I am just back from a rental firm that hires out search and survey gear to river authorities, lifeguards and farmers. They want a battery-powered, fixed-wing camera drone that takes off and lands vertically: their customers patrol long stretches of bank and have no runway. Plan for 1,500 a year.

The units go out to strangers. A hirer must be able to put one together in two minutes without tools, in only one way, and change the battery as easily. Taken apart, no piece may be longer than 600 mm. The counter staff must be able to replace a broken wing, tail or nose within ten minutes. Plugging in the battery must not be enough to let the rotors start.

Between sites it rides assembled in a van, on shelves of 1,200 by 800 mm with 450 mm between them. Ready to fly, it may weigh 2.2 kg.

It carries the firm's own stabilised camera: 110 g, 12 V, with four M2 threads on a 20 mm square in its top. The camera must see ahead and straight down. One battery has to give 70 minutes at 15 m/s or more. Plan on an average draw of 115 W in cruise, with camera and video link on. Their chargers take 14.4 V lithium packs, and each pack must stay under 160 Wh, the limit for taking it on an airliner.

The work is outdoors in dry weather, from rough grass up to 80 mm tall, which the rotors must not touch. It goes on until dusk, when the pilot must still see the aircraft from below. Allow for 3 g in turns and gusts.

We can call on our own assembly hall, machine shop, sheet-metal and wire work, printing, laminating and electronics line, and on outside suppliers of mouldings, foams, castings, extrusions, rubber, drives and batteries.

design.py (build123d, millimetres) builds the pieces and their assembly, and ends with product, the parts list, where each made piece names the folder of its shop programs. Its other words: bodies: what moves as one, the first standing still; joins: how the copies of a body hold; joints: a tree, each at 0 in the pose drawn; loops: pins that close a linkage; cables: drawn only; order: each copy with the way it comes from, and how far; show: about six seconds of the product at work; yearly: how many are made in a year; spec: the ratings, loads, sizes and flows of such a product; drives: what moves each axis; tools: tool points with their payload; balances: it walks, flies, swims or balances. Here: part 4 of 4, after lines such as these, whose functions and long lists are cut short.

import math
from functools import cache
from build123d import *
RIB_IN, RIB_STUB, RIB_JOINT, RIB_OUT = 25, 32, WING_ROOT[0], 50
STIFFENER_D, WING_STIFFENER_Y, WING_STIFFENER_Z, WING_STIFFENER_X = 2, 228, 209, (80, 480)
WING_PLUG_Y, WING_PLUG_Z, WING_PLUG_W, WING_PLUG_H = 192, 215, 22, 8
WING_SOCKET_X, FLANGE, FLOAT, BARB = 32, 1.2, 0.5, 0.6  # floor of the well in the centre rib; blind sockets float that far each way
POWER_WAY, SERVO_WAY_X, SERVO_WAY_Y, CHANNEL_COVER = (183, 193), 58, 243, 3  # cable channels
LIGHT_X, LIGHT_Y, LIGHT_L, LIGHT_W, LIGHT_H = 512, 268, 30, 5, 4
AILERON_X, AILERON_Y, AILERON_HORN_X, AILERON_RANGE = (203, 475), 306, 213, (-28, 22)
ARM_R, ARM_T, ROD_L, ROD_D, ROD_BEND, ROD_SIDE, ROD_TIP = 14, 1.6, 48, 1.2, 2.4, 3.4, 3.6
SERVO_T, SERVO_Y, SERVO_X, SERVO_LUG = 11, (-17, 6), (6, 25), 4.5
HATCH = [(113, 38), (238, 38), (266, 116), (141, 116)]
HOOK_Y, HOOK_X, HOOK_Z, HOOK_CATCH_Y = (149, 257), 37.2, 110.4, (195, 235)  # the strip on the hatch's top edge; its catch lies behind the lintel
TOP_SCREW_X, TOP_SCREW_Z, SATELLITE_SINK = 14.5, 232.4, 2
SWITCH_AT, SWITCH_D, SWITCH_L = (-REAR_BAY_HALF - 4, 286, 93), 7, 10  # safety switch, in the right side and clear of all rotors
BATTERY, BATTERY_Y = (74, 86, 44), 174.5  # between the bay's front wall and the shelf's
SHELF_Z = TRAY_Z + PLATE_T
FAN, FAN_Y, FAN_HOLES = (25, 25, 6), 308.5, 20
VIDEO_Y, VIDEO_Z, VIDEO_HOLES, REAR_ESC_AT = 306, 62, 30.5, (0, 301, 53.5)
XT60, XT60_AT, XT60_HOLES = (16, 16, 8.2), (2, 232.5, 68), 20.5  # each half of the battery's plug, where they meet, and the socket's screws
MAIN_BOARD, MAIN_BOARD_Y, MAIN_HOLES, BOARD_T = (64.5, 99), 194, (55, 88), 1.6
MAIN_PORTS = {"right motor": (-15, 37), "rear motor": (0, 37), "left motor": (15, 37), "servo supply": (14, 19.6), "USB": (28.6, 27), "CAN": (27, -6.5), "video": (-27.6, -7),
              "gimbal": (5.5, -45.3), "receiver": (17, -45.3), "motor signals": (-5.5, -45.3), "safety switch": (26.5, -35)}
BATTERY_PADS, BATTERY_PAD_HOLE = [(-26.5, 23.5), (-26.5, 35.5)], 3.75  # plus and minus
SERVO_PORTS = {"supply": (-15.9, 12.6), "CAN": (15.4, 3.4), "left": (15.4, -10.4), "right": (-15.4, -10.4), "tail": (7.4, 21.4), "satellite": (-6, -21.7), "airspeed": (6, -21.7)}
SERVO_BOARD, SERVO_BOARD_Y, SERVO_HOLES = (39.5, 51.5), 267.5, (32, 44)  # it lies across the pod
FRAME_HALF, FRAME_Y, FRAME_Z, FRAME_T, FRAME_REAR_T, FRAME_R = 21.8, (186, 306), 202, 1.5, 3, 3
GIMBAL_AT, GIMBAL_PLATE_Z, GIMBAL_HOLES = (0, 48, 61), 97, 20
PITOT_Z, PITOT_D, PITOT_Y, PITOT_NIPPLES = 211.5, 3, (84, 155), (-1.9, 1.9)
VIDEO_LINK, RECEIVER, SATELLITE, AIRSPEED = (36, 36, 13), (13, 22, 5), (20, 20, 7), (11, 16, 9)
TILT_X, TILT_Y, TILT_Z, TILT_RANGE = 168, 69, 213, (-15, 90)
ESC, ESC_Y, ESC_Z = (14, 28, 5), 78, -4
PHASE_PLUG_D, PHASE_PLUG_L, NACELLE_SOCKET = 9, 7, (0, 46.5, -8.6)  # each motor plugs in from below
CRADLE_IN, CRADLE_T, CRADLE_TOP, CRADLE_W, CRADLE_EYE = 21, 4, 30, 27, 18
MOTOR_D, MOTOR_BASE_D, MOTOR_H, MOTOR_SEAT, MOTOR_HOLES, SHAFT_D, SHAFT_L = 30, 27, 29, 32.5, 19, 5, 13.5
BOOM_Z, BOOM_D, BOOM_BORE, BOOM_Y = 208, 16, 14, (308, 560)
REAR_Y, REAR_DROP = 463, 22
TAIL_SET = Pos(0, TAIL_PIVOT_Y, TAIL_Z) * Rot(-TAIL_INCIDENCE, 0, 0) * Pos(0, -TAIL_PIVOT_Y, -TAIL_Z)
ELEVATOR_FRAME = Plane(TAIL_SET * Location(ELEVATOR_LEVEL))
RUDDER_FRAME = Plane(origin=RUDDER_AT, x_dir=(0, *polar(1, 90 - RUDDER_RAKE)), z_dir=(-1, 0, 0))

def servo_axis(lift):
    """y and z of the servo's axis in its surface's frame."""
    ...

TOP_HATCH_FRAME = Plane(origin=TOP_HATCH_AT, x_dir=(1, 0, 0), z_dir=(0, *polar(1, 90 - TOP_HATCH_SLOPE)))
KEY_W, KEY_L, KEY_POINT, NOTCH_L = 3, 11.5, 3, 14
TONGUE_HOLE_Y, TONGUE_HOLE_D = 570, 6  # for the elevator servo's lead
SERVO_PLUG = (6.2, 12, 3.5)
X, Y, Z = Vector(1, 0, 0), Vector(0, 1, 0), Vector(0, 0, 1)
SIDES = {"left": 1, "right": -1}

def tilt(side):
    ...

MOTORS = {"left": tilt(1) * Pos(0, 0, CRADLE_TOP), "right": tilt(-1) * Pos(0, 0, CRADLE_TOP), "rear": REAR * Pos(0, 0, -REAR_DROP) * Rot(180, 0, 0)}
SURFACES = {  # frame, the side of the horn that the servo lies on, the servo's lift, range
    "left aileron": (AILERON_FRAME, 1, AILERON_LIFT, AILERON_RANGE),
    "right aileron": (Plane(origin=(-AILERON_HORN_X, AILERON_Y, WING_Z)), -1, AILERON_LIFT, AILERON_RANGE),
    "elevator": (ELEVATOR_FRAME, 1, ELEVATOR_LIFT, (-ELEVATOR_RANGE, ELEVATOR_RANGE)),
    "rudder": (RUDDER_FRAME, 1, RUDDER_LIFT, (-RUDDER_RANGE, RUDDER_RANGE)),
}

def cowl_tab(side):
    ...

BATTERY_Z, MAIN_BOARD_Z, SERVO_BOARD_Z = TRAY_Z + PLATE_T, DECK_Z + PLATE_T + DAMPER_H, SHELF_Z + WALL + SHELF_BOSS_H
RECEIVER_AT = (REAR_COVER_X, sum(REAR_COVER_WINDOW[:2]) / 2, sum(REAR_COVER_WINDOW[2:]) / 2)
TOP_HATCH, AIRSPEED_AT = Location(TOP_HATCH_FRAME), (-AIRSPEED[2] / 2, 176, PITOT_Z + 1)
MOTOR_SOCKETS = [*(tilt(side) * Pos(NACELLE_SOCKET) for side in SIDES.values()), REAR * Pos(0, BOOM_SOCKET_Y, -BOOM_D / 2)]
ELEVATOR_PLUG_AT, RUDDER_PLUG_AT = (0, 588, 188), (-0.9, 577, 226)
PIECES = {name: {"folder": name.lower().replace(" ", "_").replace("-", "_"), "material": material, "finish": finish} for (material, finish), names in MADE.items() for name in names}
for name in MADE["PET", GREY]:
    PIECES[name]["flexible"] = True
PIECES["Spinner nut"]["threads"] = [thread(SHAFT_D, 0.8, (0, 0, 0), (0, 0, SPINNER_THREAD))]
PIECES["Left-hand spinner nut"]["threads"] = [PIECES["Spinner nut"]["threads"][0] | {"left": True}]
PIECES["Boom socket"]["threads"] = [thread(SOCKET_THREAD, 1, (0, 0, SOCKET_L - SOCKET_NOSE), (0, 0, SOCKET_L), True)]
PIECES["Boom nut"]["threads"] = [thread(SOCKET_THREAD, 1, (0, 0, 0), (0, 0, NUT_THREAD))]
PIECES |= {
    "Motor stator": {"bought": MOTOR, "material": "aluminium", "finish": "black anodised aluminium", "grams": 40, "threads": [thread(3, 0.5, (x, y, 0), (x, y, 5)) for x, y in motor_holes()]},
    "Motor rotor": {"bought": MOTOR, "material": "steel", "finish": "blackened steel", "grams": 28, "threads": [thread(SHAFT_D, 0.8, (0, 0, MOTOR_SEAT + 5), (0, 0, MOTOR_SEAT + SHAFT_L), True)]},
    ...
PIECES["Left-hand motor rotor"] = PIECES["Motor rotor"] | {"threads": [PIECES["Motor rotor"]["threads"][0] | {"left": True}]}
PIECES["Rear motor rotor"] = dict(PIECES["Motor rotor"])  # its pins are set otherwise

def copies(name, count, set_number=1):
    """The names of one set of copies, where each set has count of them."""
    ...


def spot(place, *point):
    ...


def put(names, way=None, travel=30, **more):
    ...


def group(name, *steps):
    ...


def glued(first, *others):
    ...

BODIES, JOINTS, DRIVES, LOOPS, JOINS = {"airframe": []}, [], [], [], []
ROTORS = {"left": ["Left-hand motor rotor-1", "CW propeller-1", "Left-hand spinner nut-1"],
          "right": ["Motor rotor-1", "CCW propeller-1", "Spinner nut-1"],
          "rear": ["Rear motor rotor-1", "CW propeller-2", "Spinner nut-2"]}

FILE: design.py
for k, (name, side) in enumerate(SIDES.items(), 1):
    hand = name.title()
    BODIES[f"{name} cradle"] = [f"Tilt cradle-{k}", f"Tilt servo output-{k}", f"Pivot outer ring-{k}", f"Motor stator-{k}", f"Lead tie-{k}", *copies("Horn screw, thread lock", 4, k), *copies("Motor screw, thread lock", 4, k)]
    JOINTS.append({"name": f"{name} tilt", "type": "hinge", "on": "airframe", "moves": f"{name} cradle", "at": spot(tilt(side), 0, 0, 0), "axis": [1, 0, 0], "range": list(TILT_RANGE)})
    DRIVES.append({"joint": f"{name} tilt", "by": [f"Tilt servo case-{k}", f"Tilt servo output-{k}"], "rated": 0.3, "peak": 0.8, "speed": 500})
    JOINS += [*glued(f"{hand} wing-1", f"{hand} root rib-1", f"Spar cover-{k}", f"Rear spar cover-{k}", f"Channel cover-{k}", f"Channel tape-{k}", f"Wing stiffener-{k}", f"Tip light-{k}",
                     f"Servo case-{k}", f"Aileron hinge-{k}"),
              *glued(f"{hand} aileron-1", f"Aileron horn-{k}", f"Aileron hinge-{k}"),
              *glued(f"{hand} pod half-1", f"{hand} centre rib-1", f"Cowl tab-{k}", f"Louvre-{k}", "Centre frame-1", "Battery tray-1", "Gimbal bracket-1", "Skid-1", "Pitot cone-1"),
              *glued(f"Nacelle bottom-{k}", f"{hand} wing-1", f"Speed controller-{k}", f"Motor socket-{k}"), *glued("Fin-1", f"Fin tab-{k}"),
              [f"Wing plug-{k}", f"{hand} root rib-1", "snap"], [f"Wing socket-{k}", f"{hand} centre rib-1", "snap"],
              [f"Wing latch-{k}", f"{hand} root rib-1", "snap"], [f"Pivot outer ring-{k}", f"Tilt cradle-{k}", "press"], [f"Lead tie-{k}", f"Tilt cradle-{k}", "tie"],
              [f"{hand} motor housing-1", "Boom-1", "clamp"]]

for k, (name, place) in enumerate(MOTORS.items(), 1):
    BODIES[f"{name} rotor"] = ROTORS[name]
    JOINTS.append({"name": f"{name} rotor", "type": "hinge", "on": "airframe" if name == "rear" else f"{name} cradle", "moves": f"{name} rotor", "at": spot(place, 0, 0, 15), "axis": [0, 0, 1]})
    DRIVES.append({"joint": f"{name} rotor", "by": [f"Motor stator-{k}", ROTORS[name][0]], "rated": 0.17, "peak": 0.25, "speed": 78000})
    JOINS.append([f"Motor plug-{k}", f"Motor socket-{k}", "press"])  # held by its sprung contacts

SURFACE_PIECES = {"left aileron": ("Left aileron-1", "Aileron horn-1", "Aileron hinge-1"), "right aileron": ("Right aileron-1", "Aileron horn-2", "Aileron hinge-2"),
                  "elevator": ("Elevator-1", "Elevator horn-1", "Elevator hinge-1"), "rudder": ("Rudder-1", "Rudder horn-1", "Rudder hinge-1")}

for k, (name, (frame, side, lift, travel)) in enumerate(SURFACES.items(), 1):
    place, axis, (y, z), (foam, its_horn, tape) = Location(frame), list(frame.x_dir), servo_axis(lift), SURFACE_PIECES[name]
    BODIES |= {name: [foam, its_horn], f"{name} servo": [f"Servo output-{k}"], f"{name} rod": [f"Pushrod-{k}", *copies("Rod keeper", 2, k)]}
    JOINTS += [{"name": f"{name} servo", "type": "hinge", "on": "airframe", "moves": f"{name} servo", "at": spot(place, side * 5, y, z), "axis": axis, "range": list(travel)},
               {"name": f"{name} rod", "type": "hinge", "on": f"{name} servo", "moves": f"{name} rod", "at": spot(place, 0, y, z - ARM_R), "axis": axis},
               {"name": name, "type": "hinge", "on": "airframe", "moves": name, "at": spot(place, side * 50, 0, 0), "axis": axis, "range": [travel[0] - 1, travel[1] + 1], "flexes": tape}]
    LOOPS.append({"between": [f"{name} rod", name], "at": spot(place, 0, 0, -ARM_R), "axis": axis})
    DRIVES.append({"joint": f"{name} servo", "by": [f"Servo case-{k}", f"Servo output-{k}"], "rated": 0.1, "peak": 0.25, "speed": 600})
    JOINS += [[keeper, f"Pushrod-{k}", "press"] for keeper in copies("Rod keeper", 2, k)]
BODIES["rudder"].append("Rudder stiffener-1")

for name, on, carrier, moving, axis, at, travel in (("pan", "airframe", "base", "pan arm", Z, 26, [-30, 30]), ("roll", "gimbal pan", "pan arm", "roll arm", Y, 26, [-25, 25]),
                                                    ("pitch", "gimbal roll", "roll arm", "camera", X, 14, [-20, 90])):
    BODIES[f"gimbal {name}"] = [f"Gimbal {moving}-1"]
    JOINTS.append({"name": f"gimbal {name}", "type": "hinge", "on": on, "moves": f"gimbal {name}", "at": list(Vector(GIMBAL_AT) + axis * at), "axis": list(axis), "range": travel})
    DRIVES.append({"joint": f"gimbal {name}", "by": [f"Gimbal {carrier}-1", f"Gimbal {moving}-1"], "rated": 0.008, "peak": 0.02, "speed": 180})

JOINS += [*glued("Right pod half-1", "Left pod half-1", "Airspeed sensor-1", "Safety switch-1"), *glued("Left pod half-1", "Magnet-3", "Magnet-4"),
          *glued("Top hatch-1", "Satellite receiver-1"), *glued("Rear cover-1", "Receiver-1", "Magnet-1", "Magnet-2"), *glued("Board shelf-1", "Fan-1", "Speed controller-3"),
          *glued("Side hatch-1", "Hatch clip-1", "Hatch hook-1"), *glued("Board deck-1", "Battery pad-1"), *glued("Pitot cone-1", "Pitot tube-1"),
          *glued("Centre frame-1", "Boom socket-1"), *glued("Boom-1", "Boom ferrule-1", "Tail plug-1", "Motor socket-3", "Tail mount-1"),
          *glued("Tail mount-1", "Tail fairing-1", "Tailplane-1"), *glued("Tail fairing-1", "Servo case-3", "Tailplane-1"), *glued("Tailplane-1", "Tail stiffener-1", "Elevator hinge-1"),
          *glued("Fin-1", "Tailplane-1", "Tail fairing-1", "Servo case-4", "Fin stiffener-1", "Rudder hinge-1"),
          *glued("Elevator-1", "Elevator horn-1", "Elevator hinge-1"), *glued("Rudder-1", "Rudder horn-1", "Rudder hinge-1", "Rudder stiffener-1"),
          ["Hatch clip-1", "Battery tray-1", "snap"], ["Side hatch-1", "Left pod half-1", "press"], ["Magnet-1", "Magnet-3", "magnet"], ["Magnet-2", "Magnet-4", "magnet"],
          ["Board shelf-1", "Battery tray-1", "snap"], ["Tail socket-1", "Centre frame-1", "snap"], *([damper, "Board deck-1", "snap"] for damper in copies("Damper", 4)),
          *([ball, sheet, "snap"] for ball in copies("Gimbal damper", 4) for sheet in ("Gimbal bracket-1", "Gimbal plate-1")),
          ["Battery plug-1", "Battery socket-1", "press"],  # held by its sprung contacts
          *(["Battery strap-1", held, "tie"] for held in ("Battery-1", "Battery tray-1", "Board deck-1"))]  # closed by hook and loop


def servo(k):
    return [f"Servo case-{k}", f"Servo output-{k}"]


def rod_steps(k, along):
    return [put(f"Pushrod-{k}", -along, 6), put(copies("Rod keeper", 2, k), along, 3)]


def motor(name, k):
    return [f"Motor stator-{k}", ROTORS[name][0]]


def wing_steps(name, side, k):
    hand, out = name.title(), X * side
    return [
        group(f"{name} drive", put(f"Tilt cradle-{k}"), put([f"Pivot inner ring-{k}", f"Pivot outer ring-{k}"], out, 10), put(motor(name, k), Z), put(copies("Motor screw, thread lock", 4, k), -Z, 12),
              put(f"Lead tie-{k}", in_place="tied")),
        group(f"{name} nacelle", put(f"Nacelle bottom-{k}"), put(f"Motor socket-{k}", -Z, 10), put([f"Tilt servo case-{k}", f"Tilt servo output-{k}"], Z), put(copies("Servo screw, thread lock", 2, k), -Z, 20), put(f"Speed controller-{k}", Z)),
        group(f"{name} aileron", put(f"{hand} aileron-1"), put(f"Aileron horn-{k}", Z)),
        group(f"{name} wing", put(f"{hand} wing-1"), put([f"Wing stiffener-{k}", f"Spar cover-{k}", f"Rear spar cover-{k}", f"Tip light-{k}"], -Z, 15),
              put(f"{hand} root rib-1", -out, 15), put(f"Wing plug-{k}", -out, 15), put(servo(k), -Z, 20), put(f"@{name} aileron", Y, 50), put(f"Aileron hinge-{k}", -Z, 10), *rod_steps(k, out),
              put(f"@{name} nacelle", -Z), put(f"Nacelle top-{k}", Z), put(copies("Nacelle screw", 4, k), -Z, 25), put([f"Channel cover-{k}", f"Channel tape-{k}"], -Z, 10),
              put(f"@{name} drive", Z, 40), put(copies("Horn screw, thread lock", 4, k), out, 10), put(f"Pivot screw, thread lock-{k}", -out, 15), put(f"Motor plug-{k}", -Z, 10)),
    ]


TAIL_UP = TAIL_SET.z_axis.direction
ORDER = [
    *(step for k, (name, side) in enumerate(SIDES.items(), 1) for step in wing_steps(name, side, k)),
    group("rear drive", put("Motor plate-1"), put(motor("rear", 3), -Z), put(copies("Rear motor screw, thread lock", 4), Z, 10)),
    group("elevator", put("Elevator-1"), put("Elevator hinge-1", TAIL_UP, 20), put("Elevator horn-1", TAIL_UP)),
    group("tailplane", put("Tailplane-1"), put("Tail stiffener-1", -TAIL_UP, 10), put("@elevator", ELEVATOR_FRAME.y_dir)),
    group("rudder", put("Rudder-1"), put(["Rudder horn-1", "Rudder stiffener-1"], X, 10)),
    group("fin", put("Fin-1"), put("Fin stiffener-1", -X, 10), put(servo(4), -X), put("@rudder", RUDDER_FRAME.y_dir), put("Rudder hinge-1", -X, 10), *rod_steps(4, RUDDER_FRAME.x_dir)),
    group("boom nut", put("Boom nut-1"), put("Lock ring-1", Y, 10)),
    # The tail's plug goes in with its leads on it; they come out at the motor's socket and at the boom's end, where motor and servos plug in.
    group("tail", put("Boom-1"), put("Boom ferrule-1", -Y, 70), put("@boom nut", Y, 210), put("Tail plug-1", -Y, 20), put("Motor socket-3", -Z, 10), put("Motor plug-3", -Z, 10),
          put("Left motor housing-1", X), put("@rear drive", -X, 40), put("Right motor housing-1", -X), put(copies("Housing screw", 4), -X),
          put("Tail mount-1", Y, 40), put("Servo plug-1", -Z), put("Tail fairing-1", -Z, 40), put("@tailplane", Z), put(servo(3), -X), *rod_steps(3, X), put("@fin", Z, 40), put("Servo plug-2", -X),
          put("Fin tab-1", X, 15), put("Fin tab-2", -X, 15), put("Fin screw-1", X, 15), put("Fin screw-2", -X, 15)),
    group("frame", put("Centre frame-1"), put("Tail socket-1", Y, 40), put("Boom socket-1", Y, 20)),
    group("deck", put("Board deck-1"), put(copies("Damper", 4), Z, 10), put("Battery pad-1", -Z, 10), put("Flight controller-1", Z, 10), put(copies("Board screw, nylon patch", 4), Z, 10)),
    group("shelf", put("Board shelf-1"), put(["Fan-1", "Expansion board-1"], Z), put("Speed controller-3", Z), put("Video link-1", Z), put(copies("Shelf screw", 8), Z, 20)),
    group("pitot", put("Pitot cone-1"), put("Pitot tube-1", Y, 80)),
    group("gimbal", put(["Gimbal base-1", "Gimbal pan arm-1", "Gimbal roll arm-1", "Gimbal camera-1"]), put("Gimbal plate-1", Z, 10), put(copies("Gimbal screw, nylon patch", 4), Z, 15)),
    group("side hatch", put("Side hatch-1"), put("Hatch clip-1", -Z, 15), put("Hatch hook-1", Z, 15)),
    group("top hatch", put("Top hatch-1"), put("Satellite receiver-1", -TOP_HATCH_FRAME.z_dir, 15)),
    group("rear cover", put("Rear cover-1"), put(["Receiver-1", "Magnet-1", "Magnet-2"], -X, 15)),
    put("Right pod half-1"), put("Safety switch-1", -X, 25),
    put(["Airspeed sensor-1", "Battery tray-1", "Gimbal bracket-1"], X, 90), put("@frame", X, 60), put("@pitot", X), put("Left pod half-1", X, 60), put("Skid-1", -Z),
    put(copies("Gimbal damper", 4), Z, 10), put("@gimbal") | {"path": [[0, 0, 4], [0, -60, 0]]}, put("Nose cowl-1", -Y, 130),
    # The spars are the jig on which the centre ribs are glued.
    put(["Main spar-1", "Rear spar-1"], X, 320),
    *(step for k, (name, side) in enumerate(SIDES.items(), 1) for step in (
        put([f"Cowl tab-{k}", f"Louvre-{k}"], X * side), put(f"Cowl screw-{k}", (cowl_tab(side) * Pos(Z)).position - cowl_tab(side).position, 10),
        put(f"{name.title()} centre rib-1", X * side, 230), put(f"Wing socket-{k}", X * side, 20), put(f"Wing latch-{k}", Z, 10), put(copies("Latch screw", 2, k), Z, 15))),
    put("@top hatch", TOP_HATCH_FRAME.z_dir, 20), put(copies("Hatch screw", 2), Z, 15), put(["Magnet-3", "Magnet-4"], X), put("@rear cover", X),
    # All from here on comes out again for service, by the same ways.
    put("@shelf") | {"path": [[0, -86, 0], [0, 0, 9], [90, 0, 0]]}, put("@deck", X, 90),
    put("Battery socket-1") | {"path": [[0, 0, 10], [70, 0, 0]]}, put(copies("Socket screw, nylon patch", 2), X, 50),
    put("@tail", Y, 80), put("@left wing", X, 230), put("@right wing", -X, 230),
    *(put(copy, -Z if name == "rear" else Z, 20) for name, rotor in ROTORS.items() for copy in rotor[1:]),
    put("Battery-1", X, 100), put("Battery strap-1", in_place="tied"), put("Battery plug-1", X, 60),
    put("@side hatch", X, 40, turn={"at": [HOOK_X + 2, 0, HATCH[2][1]], "axis": [0, 1, 0], "angle": -16}),
]


def flying(turns, **angles):
    left, rear = turns
    return {"left rotor": -360 * left, "right rotor": 360 * left, "rear rotor": -360 * rear, **{name.replace("_", " "): angle for name, angle in angles.items()}}


def lead(d, colour, *bends, side=1, starts_on=None, aside=0):
    """A cable along straight runs, with each corner rounded; side -1 mirrors it to the right, and a ribbon's cores lie aside of its middle.
    One that starts on a moving body flexes at its second corner."""
    points = [Vector(side * x, y, z) for x, y, z in bends]
    runs = [b - a for a, b in zip(points, points[1:])]
    shift = Z.cross(runs[0]).normalized() * aside if aside else Vector()
    through = [(points[0] + shift, runs[0])]
    for k, (corner, a, b) in enumerate(zip(points[1:], runs, runs[1:])):
        room = min(a.length * (0.95 if k == 0 else 0.49), b.length * (0.95 if k == len(runs) - 2 else 0.49))
        back = min(room, (3.5 * d + 1) * math.tan(math.radians(a.get_angle(b)) / 2) + 1)
        a, b = a.normalized(), b.normalized()
        through.append((corner - a * back + shift, a))
        shift -= (a + b) * (shift.dot(b) / (1 + a.dot(b)))
        through.append((corner + b * back + shift, b))
    through.append((points[-1] + shift, runs[-1]))
    bodies = [starts_on] * 4 + ["airframe"] * (len(through) - 4) if starts_on else ["airframe"] * len(through)
    return {"d": d, "finish": f"{colour} rubber", "through": [[body, [round(v, 2) for v in at], [round(v, 3) for v in way.normalized()]] for body, (at, way) in zip(bodies, through)]}


def servo_lead(*bends, side=1):
    """Minus, plus and signal, 26 AWG."""
    return [lead(1, colour, *bends, side=side, aside=u) for colour, u in (("brown", -1), ("red", 0), ("orange", 1))]


def main_port(name, z):
    x, y = MAIN_PORTS[name]
    return x, MAIN_BOARD_Y + y, z


def servo_port(name, z):
    x, y = SERVO_PORTS[name]
    return y, SERVO_BOARD_Y - x, z


def phase_end(k, z):
    """On the axis of a motor's plug and socket."""
    x, y, z = spot(MOTOR_SOCKETS[k], 0, 0, z)
    return abs(x), y, z


POWER_D = 2.4  # 16 AWG, in thin silicone
PHASES = (-POWER_D, 0, POWER_D)
MAIN_TOP, SERVO_TOP, PLUG_H = MAIN_BOARD_Z + BOARD_T, SERVO_BOARD_Z + BOARD_T, 4.2
MAIN_END, MOTOR_PORT_Z = MAIN_BOARD_Y + MAIN_BOARD[1] / 2, MAIN_TOP + 2.6
SOCKET_X, PLUG_X, POLES = WING_SOCKET_X - 8, RIB_JOINT + 7.5, (("red", 0), ("black", 1))
ESC_FRONT, ESC_BACK, ESC_MID = TILT_Y + ESC_Y - ESC[1] / 2, TILT_Y + ESC_Y + ESC[1] / 2, TILT_Z + ESC_Z + ESC[2] / 2
TAIL_SOCKET_Y, TAIL_PLUG_Y = FRAME_Y[1] - FRAME_REAR_T - 3.5, BOOM_Y[0] + NOTCH_L


def wing_leads(name, side, k):
    x, arm, seat = TILT_X, TILT_X - CRADLE_IN - CRADLE_T - 2, TILT_Z + CRADLE_TOP + 2.5
    (signal_x, signal_y, _), port, (_, hole, low) = main_port("motor signals", 0), abs(MAIN_PORTS[f"{name} motor"][0]), phase_end(k, -1 - PHASE_PLUG_L)
    return [
        # Flight controller and expansion board to the wing's socket; plus and minus lie side by side, and all have slack for drawing out deck and shelf
        *(lead(POWER_D, colour, (port + 2 * u, MAIN_END, MOTOR_PORT_Z), (port + u, 262, MOTOR_PORT_Z), (port - 2.2 + u, 262, 120), (4.8 + u, 197 + m, 120),
               (4.8 + u, 197 + m, WING_PLUG_Z), (SOCKET_X, 185 + 4.5 * m, WING_PLUG_Z), side=side) for (colour, m), u in zip(POLES, (side * POWER_D / 2, -side * POWER_D / 2))),
        lead(1.2, "white", (side * (signal_x + k), signal_y, MAIN_TOP + PLUG_H), (side * (signal_x + k), signal_y, 115),
             (2.5, 192, 115), (2.5, 192, 211.5), (16, 194, 212), (SOCKET_X, 194, 213.7), side=side),
        lead(3, "black", servo_port(name, SERVO_TOP + 7), servo_port(name, 70 + 12 * k), (-13 + 4 * k, 272, 70 + 25 * k), (-2 + 4 * k, 270, 112), (3 * side, 250, 150), (3 * side, 238, 207.5),
             (7 * side, 210, 207.5), (9 * side, 197.5, 215), (SOCKET_X * side, 197.5, 215)),
        # The wing's plug to speed controller, tilt servo, aileron servo and tip light
        *(lead(POWER_D, colour, (PLUG_X, 185 + 4.5 * m, WING_PLUG_Z), (55, 185 + 4.5 * m, 214.5), (63, 186.5 + 3.5 * m, 213.3), (x + 0.5 + 3 * m, 186.5 + 3.5 * m, 213.3), (x + 0.5 + 3 * m, ESC_BACK, ESC_MID), side=side)
          for colour, m in POLES),
        lead(1.2, "white", (PLUG_X, 194, 213.7), (54, 191, 211), (60, 185.5, 210.5), (x - 4, 185.5, 210.5), (x - 4, 168, 210.5), (x - 4, ESC_BACK, ESC_MID), side=side),
        *servo_lead((PLUG_X, 196.5, 213.7), (60, 189.5, 210.5), (x - 2, 189.5, 210.5), (x - 2, 176, 210.5), (x - 2, 160, 217), (x + 5.2, 126, 218), (x + 5.2, 106, TILT_Z + 3), (x + 5.2, TILT_Y + 22, TILT_Z + 3), side=side),
        *servo_lead((PLUG_X, 198, 213.7), (SERVO_WAY_X - 1.5, 200, 209), (SERVO_WAY_X - 1.5, SERVO_WAY_Y + 0.5, 209), (AILERON_HORN_X + SERVO_X[0], SERVO_WAY_Y + 0.5, 208.5), side=side),
        *(lead(0.9, colour, (PLUG_X, 198, 216.3), (SERVO_WAY_X + 1, 200, 212), (SERVO_WAY_X + 1, 208, 207), (SERVO_WAY_X - 1, WING_STIFFENER_Y, 207), (LIGHT_X + 0.5, WING_STIFFENER_Y, 207.1),
               (LIGHT_X, LIGHT_Y - LIGHT_L / 2, 208), side=side, aside=0.9 * m - 0.45) for colour, m in POLES),
        # Three phases: down the cradle's inner arm, so that they flex on the tilt axis, to the plug under the nacelle; and from its socket to the speed controller
        *(lead(POWER_D, "black", (x - MOTOR_BASE_D / 2, TILT_Y, seat), (arm, TILT_Y, seat), (arm, TILT_Y, TILT_Z), (arm + 1, hole - 22, low + 1), (x - 12, hole - 16, low - 12),
               (x, hole, low - 12), (x, hole, low), side=side, starts_on=f"{name} cradle", aside=u) for u in PHASES),
        *(lead(POWER_D, "black", (x + u, hole + PHASE_PLUG_D / 2 - 0.3 * abs(u), phase_end(k, 5)[2]), (x + 1.5 * u, ESC_FRONT, ESC_MID), side=side) for u in PHASES),
    ]


def rear_leads():
    (_, y, z), end, (_, hole, low) = REAR_ESC_AT, ESC[1] / 2, phase_end(2, -1 - PHASE_PLUG_L)
    z, inside, base, half = z + ESC[2] / 2, phase_end(2, 5)[2], BOOM_Z - REAR_DROP - 1.2, SERVO_PLUG[1] / 2
    (_, elevator_y, elevator_z), (rudder_x, rudder_y, rudder_z) = ELEVATOR_PLUG_AT, RUDDER_PLUG_AT
    return [
        *(lead(POWER_D, colour, (2.5 - 5 * m, MAIN_END, MOTOR_PORT_Z), (1.2 - 2.4 * m, 285 - m, MOTOR_PORT_Z), (-24, y + 2.4 - 4.8 * m, 79), (-24, y + 2.4 - 4.8 * m, z), (-end, y + 2.4 - 4.8 * m, z)) for colour, m in POLES),
        lead(1.2, "white", main_port("motor signals", MAIN_TOP + PLUG_H), main_port("motor signals", 113), (-7, 262, 113), (-3, 288, 104), (-21, y + 5, 80), (-21, y + 5, z), (-end, y + 5, z)),
        *(lead(POWER_D, "black", (end, y + u, z), (24, y + u, z), (24, y + u, 84), (u, 309, 100), (u, 290, 114), (u, 290, BOOM_Z - 1), (u, TAIL_SOCKET_Y, BOOM_Z - 1)) for u in PHASES),
        *(lead(POWER_D, "black", (u, TAIL_PLUG_Y, BOOM_Z - 1), (u, hole - PHASE_PLUG_D / 2 + 0.3 * abs(u), inside)) for u in PHASES),
        *(lead(POWER_D, "black", (u, REAR_Y - MOTOR_BASE_D / 2, base), (u, hole, base + 1.8), (u, hole, low)) for u in PHASES),
        # Tail servos
        lead(2.6, "black", servo_port("tail", SERVO_TOP + 6), servo_port("tail", 65.5), (21, 281, 65.5), (17, 281, 100), (3, 283, 116), (3, 283, 160), (0, 287, 180), (0, 287, 211), (0, TAIL_SOCKET_Y, 211)),
        *servo_lead((1.6, TAIL_PLUG_Y, 211), (1.6, 545, 211), (0, TONGUE_HOLE_Y, 208), (0, TONGUE_HOLE_Y, elevator_z), (0, elevator_y - half, elevator_z)),
        *servo_lead((0, elevator_y + half, elevator_z), (0, 606.9, elevator_z)),
        *servo_lead((-1.6, TAIL_PLUG_Y, 211), (-1.6, rudder_y, 211), (rudder_x, rudder_y, rudder_z - half)),
        *servo_lead((rudder_x, rudder_y, rudder_z + half), (rudder_x, rudder_y + 0.5, 239)),
    ]


def pod_leads():
    plug, (x, y, z), rear, roof = MAIN_TOP + PLUG_H, XT60_AT, BATTERY_Y + BATTERY[1] / 2, VIDEO_Z + VIDEO_LINK[2]
    (supply_x, supply_y, _), (inlet_x, inlet_y, _), switch = main_port("servo supply", 0), servo_port("supply", 0), SWITCH_AT[0] + SWITCH_L + 3
    return [
        # The battery's lead, long enough to be plugged in last, and the socket's lead up to the flight controller
        *(lead(4, colour, (x + XT60[0], y - 3.6 + 7.2 * m, z), (31.2, y - 3.6 + 7.2 * m, z), (31.2, 263, 77 - 5 * m), (4.5 * m - 4, 263, 78), (4.5 * m - 4, rear - 0.3, 78)) for colour, m in POLES),
        *(lead(4, colour, (x - XT60[0], y - 3.6 + 7.2 * m, z), (u, y - 8 + 4.5 * m, z), (u, MAIN_BOARD_Y + v, MAIN_BOARD_Z)) for (colour, m), (u, v) in zip(POLES, BATTERY_PADS)),
        *(lead(1.6, colour, (supply_x + u, supply_y, MAIN_TOP + 7), (supply_x + u, supply_y, 115.5), (supply_x + u + 7, 250, 115.5), (supply_x + u + 7, 274, 112), (inlet_x + u, inlet_y, 85), (inlet_x + u, inlet_y, SERVO_TOP + 7))
          for colour, u in (("red", 2.4), ("red", 0.8), ("black", -0.8), ("black", -2.4))),
        lead(1.8, "black", main_port("CAN", plug), main_port("CAN", 111), (9, 192, 113), (7, 272, 111), (6, 274, 62), servo_port("CAN", 62), servo_port("CAN", SERVO_TOP + PLUG_H)),
        lead(2, "black", main_port("video", plug), (-25.5, 188, 113), (-25.5, 268, 113), (-10, 278, 100), (-10, 292, 88), (-10, 292, roof)),
        *(lead(0.9, colour, (-8 + m, VIDEO_Y - VIDEO_LINK[1] / 2, VIDEO_Z + 7), (-8 + m, 283.5, VIDEO_Z + 7), (-8 + m, 286, 59), (-8 + m, 292, SHELF_Z + 4), (-8 + m, FAN_Y - FAN[1] / 2, SHELF_Z + 4)) for colour, m in POLES),
        lead(2, "black", main_port("receiver", plug), main_port("receiver", 113), (4, 200, 113), (4, 295, 113), (8, 314, 90), (0, 330, RECEIVER_AT[2]), (0, *RECEIVER_AT[1:]), (RECEIVER_AT[0] - RECEIVER[2], *RECEIVER_AT[1:])),
        lead(1.6, "black", main_port("safety switch", plug), main_port("safety switch", 111), (-3, 185, 112), (-5, 265, 112), (-8, *SWITCH_AT[1:]), (switch, *SWITCH_AT[1:])),
        # The gimbal's supply and control, and its video
        lead(2, "black", (1.5, GIMBAL_AT[1] + 13, 94), (1.5, 78, 94), (1.5, 88, 109.5), (1.5, 132, 109.5), main_port("gimbal", 114), main_port("gimbal", plug)),
        lead(2, "grey", (-1.5, GIMBAL_AT[1] + 13, 94), (-1.5, 78, 94), (-1.5, 88, 109.5), (-1.5, 132, 109.5), (-12, 146, 113), (-23, 216, 114), (-23, 266, 114), (-6, 277, 101), (-6, 292, 88), (-6, 292, roof)),
        # The satellite receiver's lead has slack for lifting the top hatch
        lead(2.2, "black", servo_port("satellite", SERVO_TOP + PLUG_H), servo_port("satellite", 95), (-7, 266, 116), (-6, 264, 140), (-6, 232, 165), (-6, 258, 190), (0, 243, 205),
             spot(TOP_HATCH, 0, 2, SATELLITE_SINK - SATELLITE[2])),
        lead(2, "black", servo_port("airspeed", SERVO_TOP + PLUG_H), servo_port("airspeed", 80), (-20, 270, 108), (-2, 262, 118), (-2, 232, 180), (-2, 232, 206.5), (0, 206, 206.5), (0, 194, 216), (0, AIRSPEED_AT[1] + AIRSPEED[1] / 2, 216)),
        # The probe's two hoses: total and static pressure
        *(lead(3, "grey", (0, PITOT_Y[1] + 4, PITOT_Z + u), (0, AIRSPEED_AT[1] - AIRSPEED[1] / 2, PITOT_Z + u)) for u in PITOT_NIPPLES),
    ]


CABLES = [*(cable for k, (name, side) in enumerate(SIDES.items()) for cable in wing_leads(name, side, k)), *rear_leads(), *pod_leads()]

product = {
    "name": "Tilt-rotor VTOL fixed-wing camera drone",
    "yearly": 1500,
    "pieces": PIECES,
    "bodies": BODIES,
    "joins": JOINS,
    "joints": JOINTS,
    "loops": LOOPS,
    "drives": DRIVES,
    "tools": [{"on": "Gimbal plate-1", "at": [0, GIMBAL_AT[1], GIMBAL_PLATE_Z], "payload_kg": 0.11}],
    "balances": True,
    # Rails, all:
    #   14.4 V: battery with its own protection, one XT60 that faces the side hatch, 12 AWG, four shunts, three XT30 and pairs of 16 AWG to the speed controllers.
    #     Hover takes about 40 A. The controller allows the motors' whole peak, 94 A, for 10 s, and then limits them to 60 A by the current that it measures.
    #   12 V 5 A, from the flight controller's converter: gimbal and video link, which feeds the fan
    #   5 V 5 A, from its second converter: receiver, CAN, and 3.3 V for controller and sensors
    #   6 V 8 A, from the expansion board's converter, on 14.4 V behind a 7 A fuse: six servos (7.8 A if all stall) and two lights, with a fuse for each wing and the tail
    #   5 V 2 A, from that board's second converter: its controller, CAN, satellite receiver with compass, and airspeed sensor
    # Drivers and inputs:
    #   each motor: a 40 A speed controller, three phases of 16 AWG with a plug, and a DShot line from the flight controller that also reports the speed
    #   tilt and aileron servos, with their own drivers and angle sensors: PWM from the expansion board through the wings' plugs
    #   elevator and rudder servos: PWM from the expansion board through the tail's plug, the boom and a plug each
    #   tip lights: two low-side switches on the expansion board; satellite receiver, compass and airspeed sensor: its serial and I2C ports
    #   gimbal, with its own drivers, video link and receiver: serial ports of the flight controller; set-up and logs: its USB socket, behind the side hatch
    #   stop: the motors get no signal until the safety switch is pressed; that switch or the radio cuts it again, and the XT60 parts the battery
    "cables": CABLES,
    "order": ORDER,
    "show": [
        {"move": flying((3, 3), left_tilt=-15, right_tilt=15, gimbal_pitch=60), "seconds": 1.2, "steady": True},
        {"move": flying((6, 6), left_tilt=45, right_tilt=45, gimbal_pitch=0, gimbal_pan=25), "seconds": 1.2, "steady": True},
        {"move": flying((9, 7.25), left_tilt=90, right_tilt=90, gimbal_pan=-25, elevator_servo=18), "seconds": 1.2, "steady": True},
        {"move": flying((12, 7.25), left_aileron_servo=20, right_aileron_servo=-25, rudder_servo=22, elevator_servo=-15, gimbal_roll=20), "seconds": 1.2, "steady": True},
        {"move": flying((15, 7.25), left_aileron_servo=-25, right_aileron_servo=20, rudder_servo=-22, elevator_servo=0, gimbal_roll=-20), "seconds": 1.2, "steady": True},
        {"move": flying((18, 10), left_tilt=0, right_tilt=0, left_aileron_servo=0, right_aileron_servo=0, rudder_servo=0, gimbal_roll=0, gimbal_pan=0), "seconds": 1.2, "steady": True},
    ],
    "spec": {"size": [1080, 690, 376], "grams": 2000, "volts": 14.4, "watts": 115, "run_hours": 1.17, "use": "outdoor", "rpm": 11000},
}
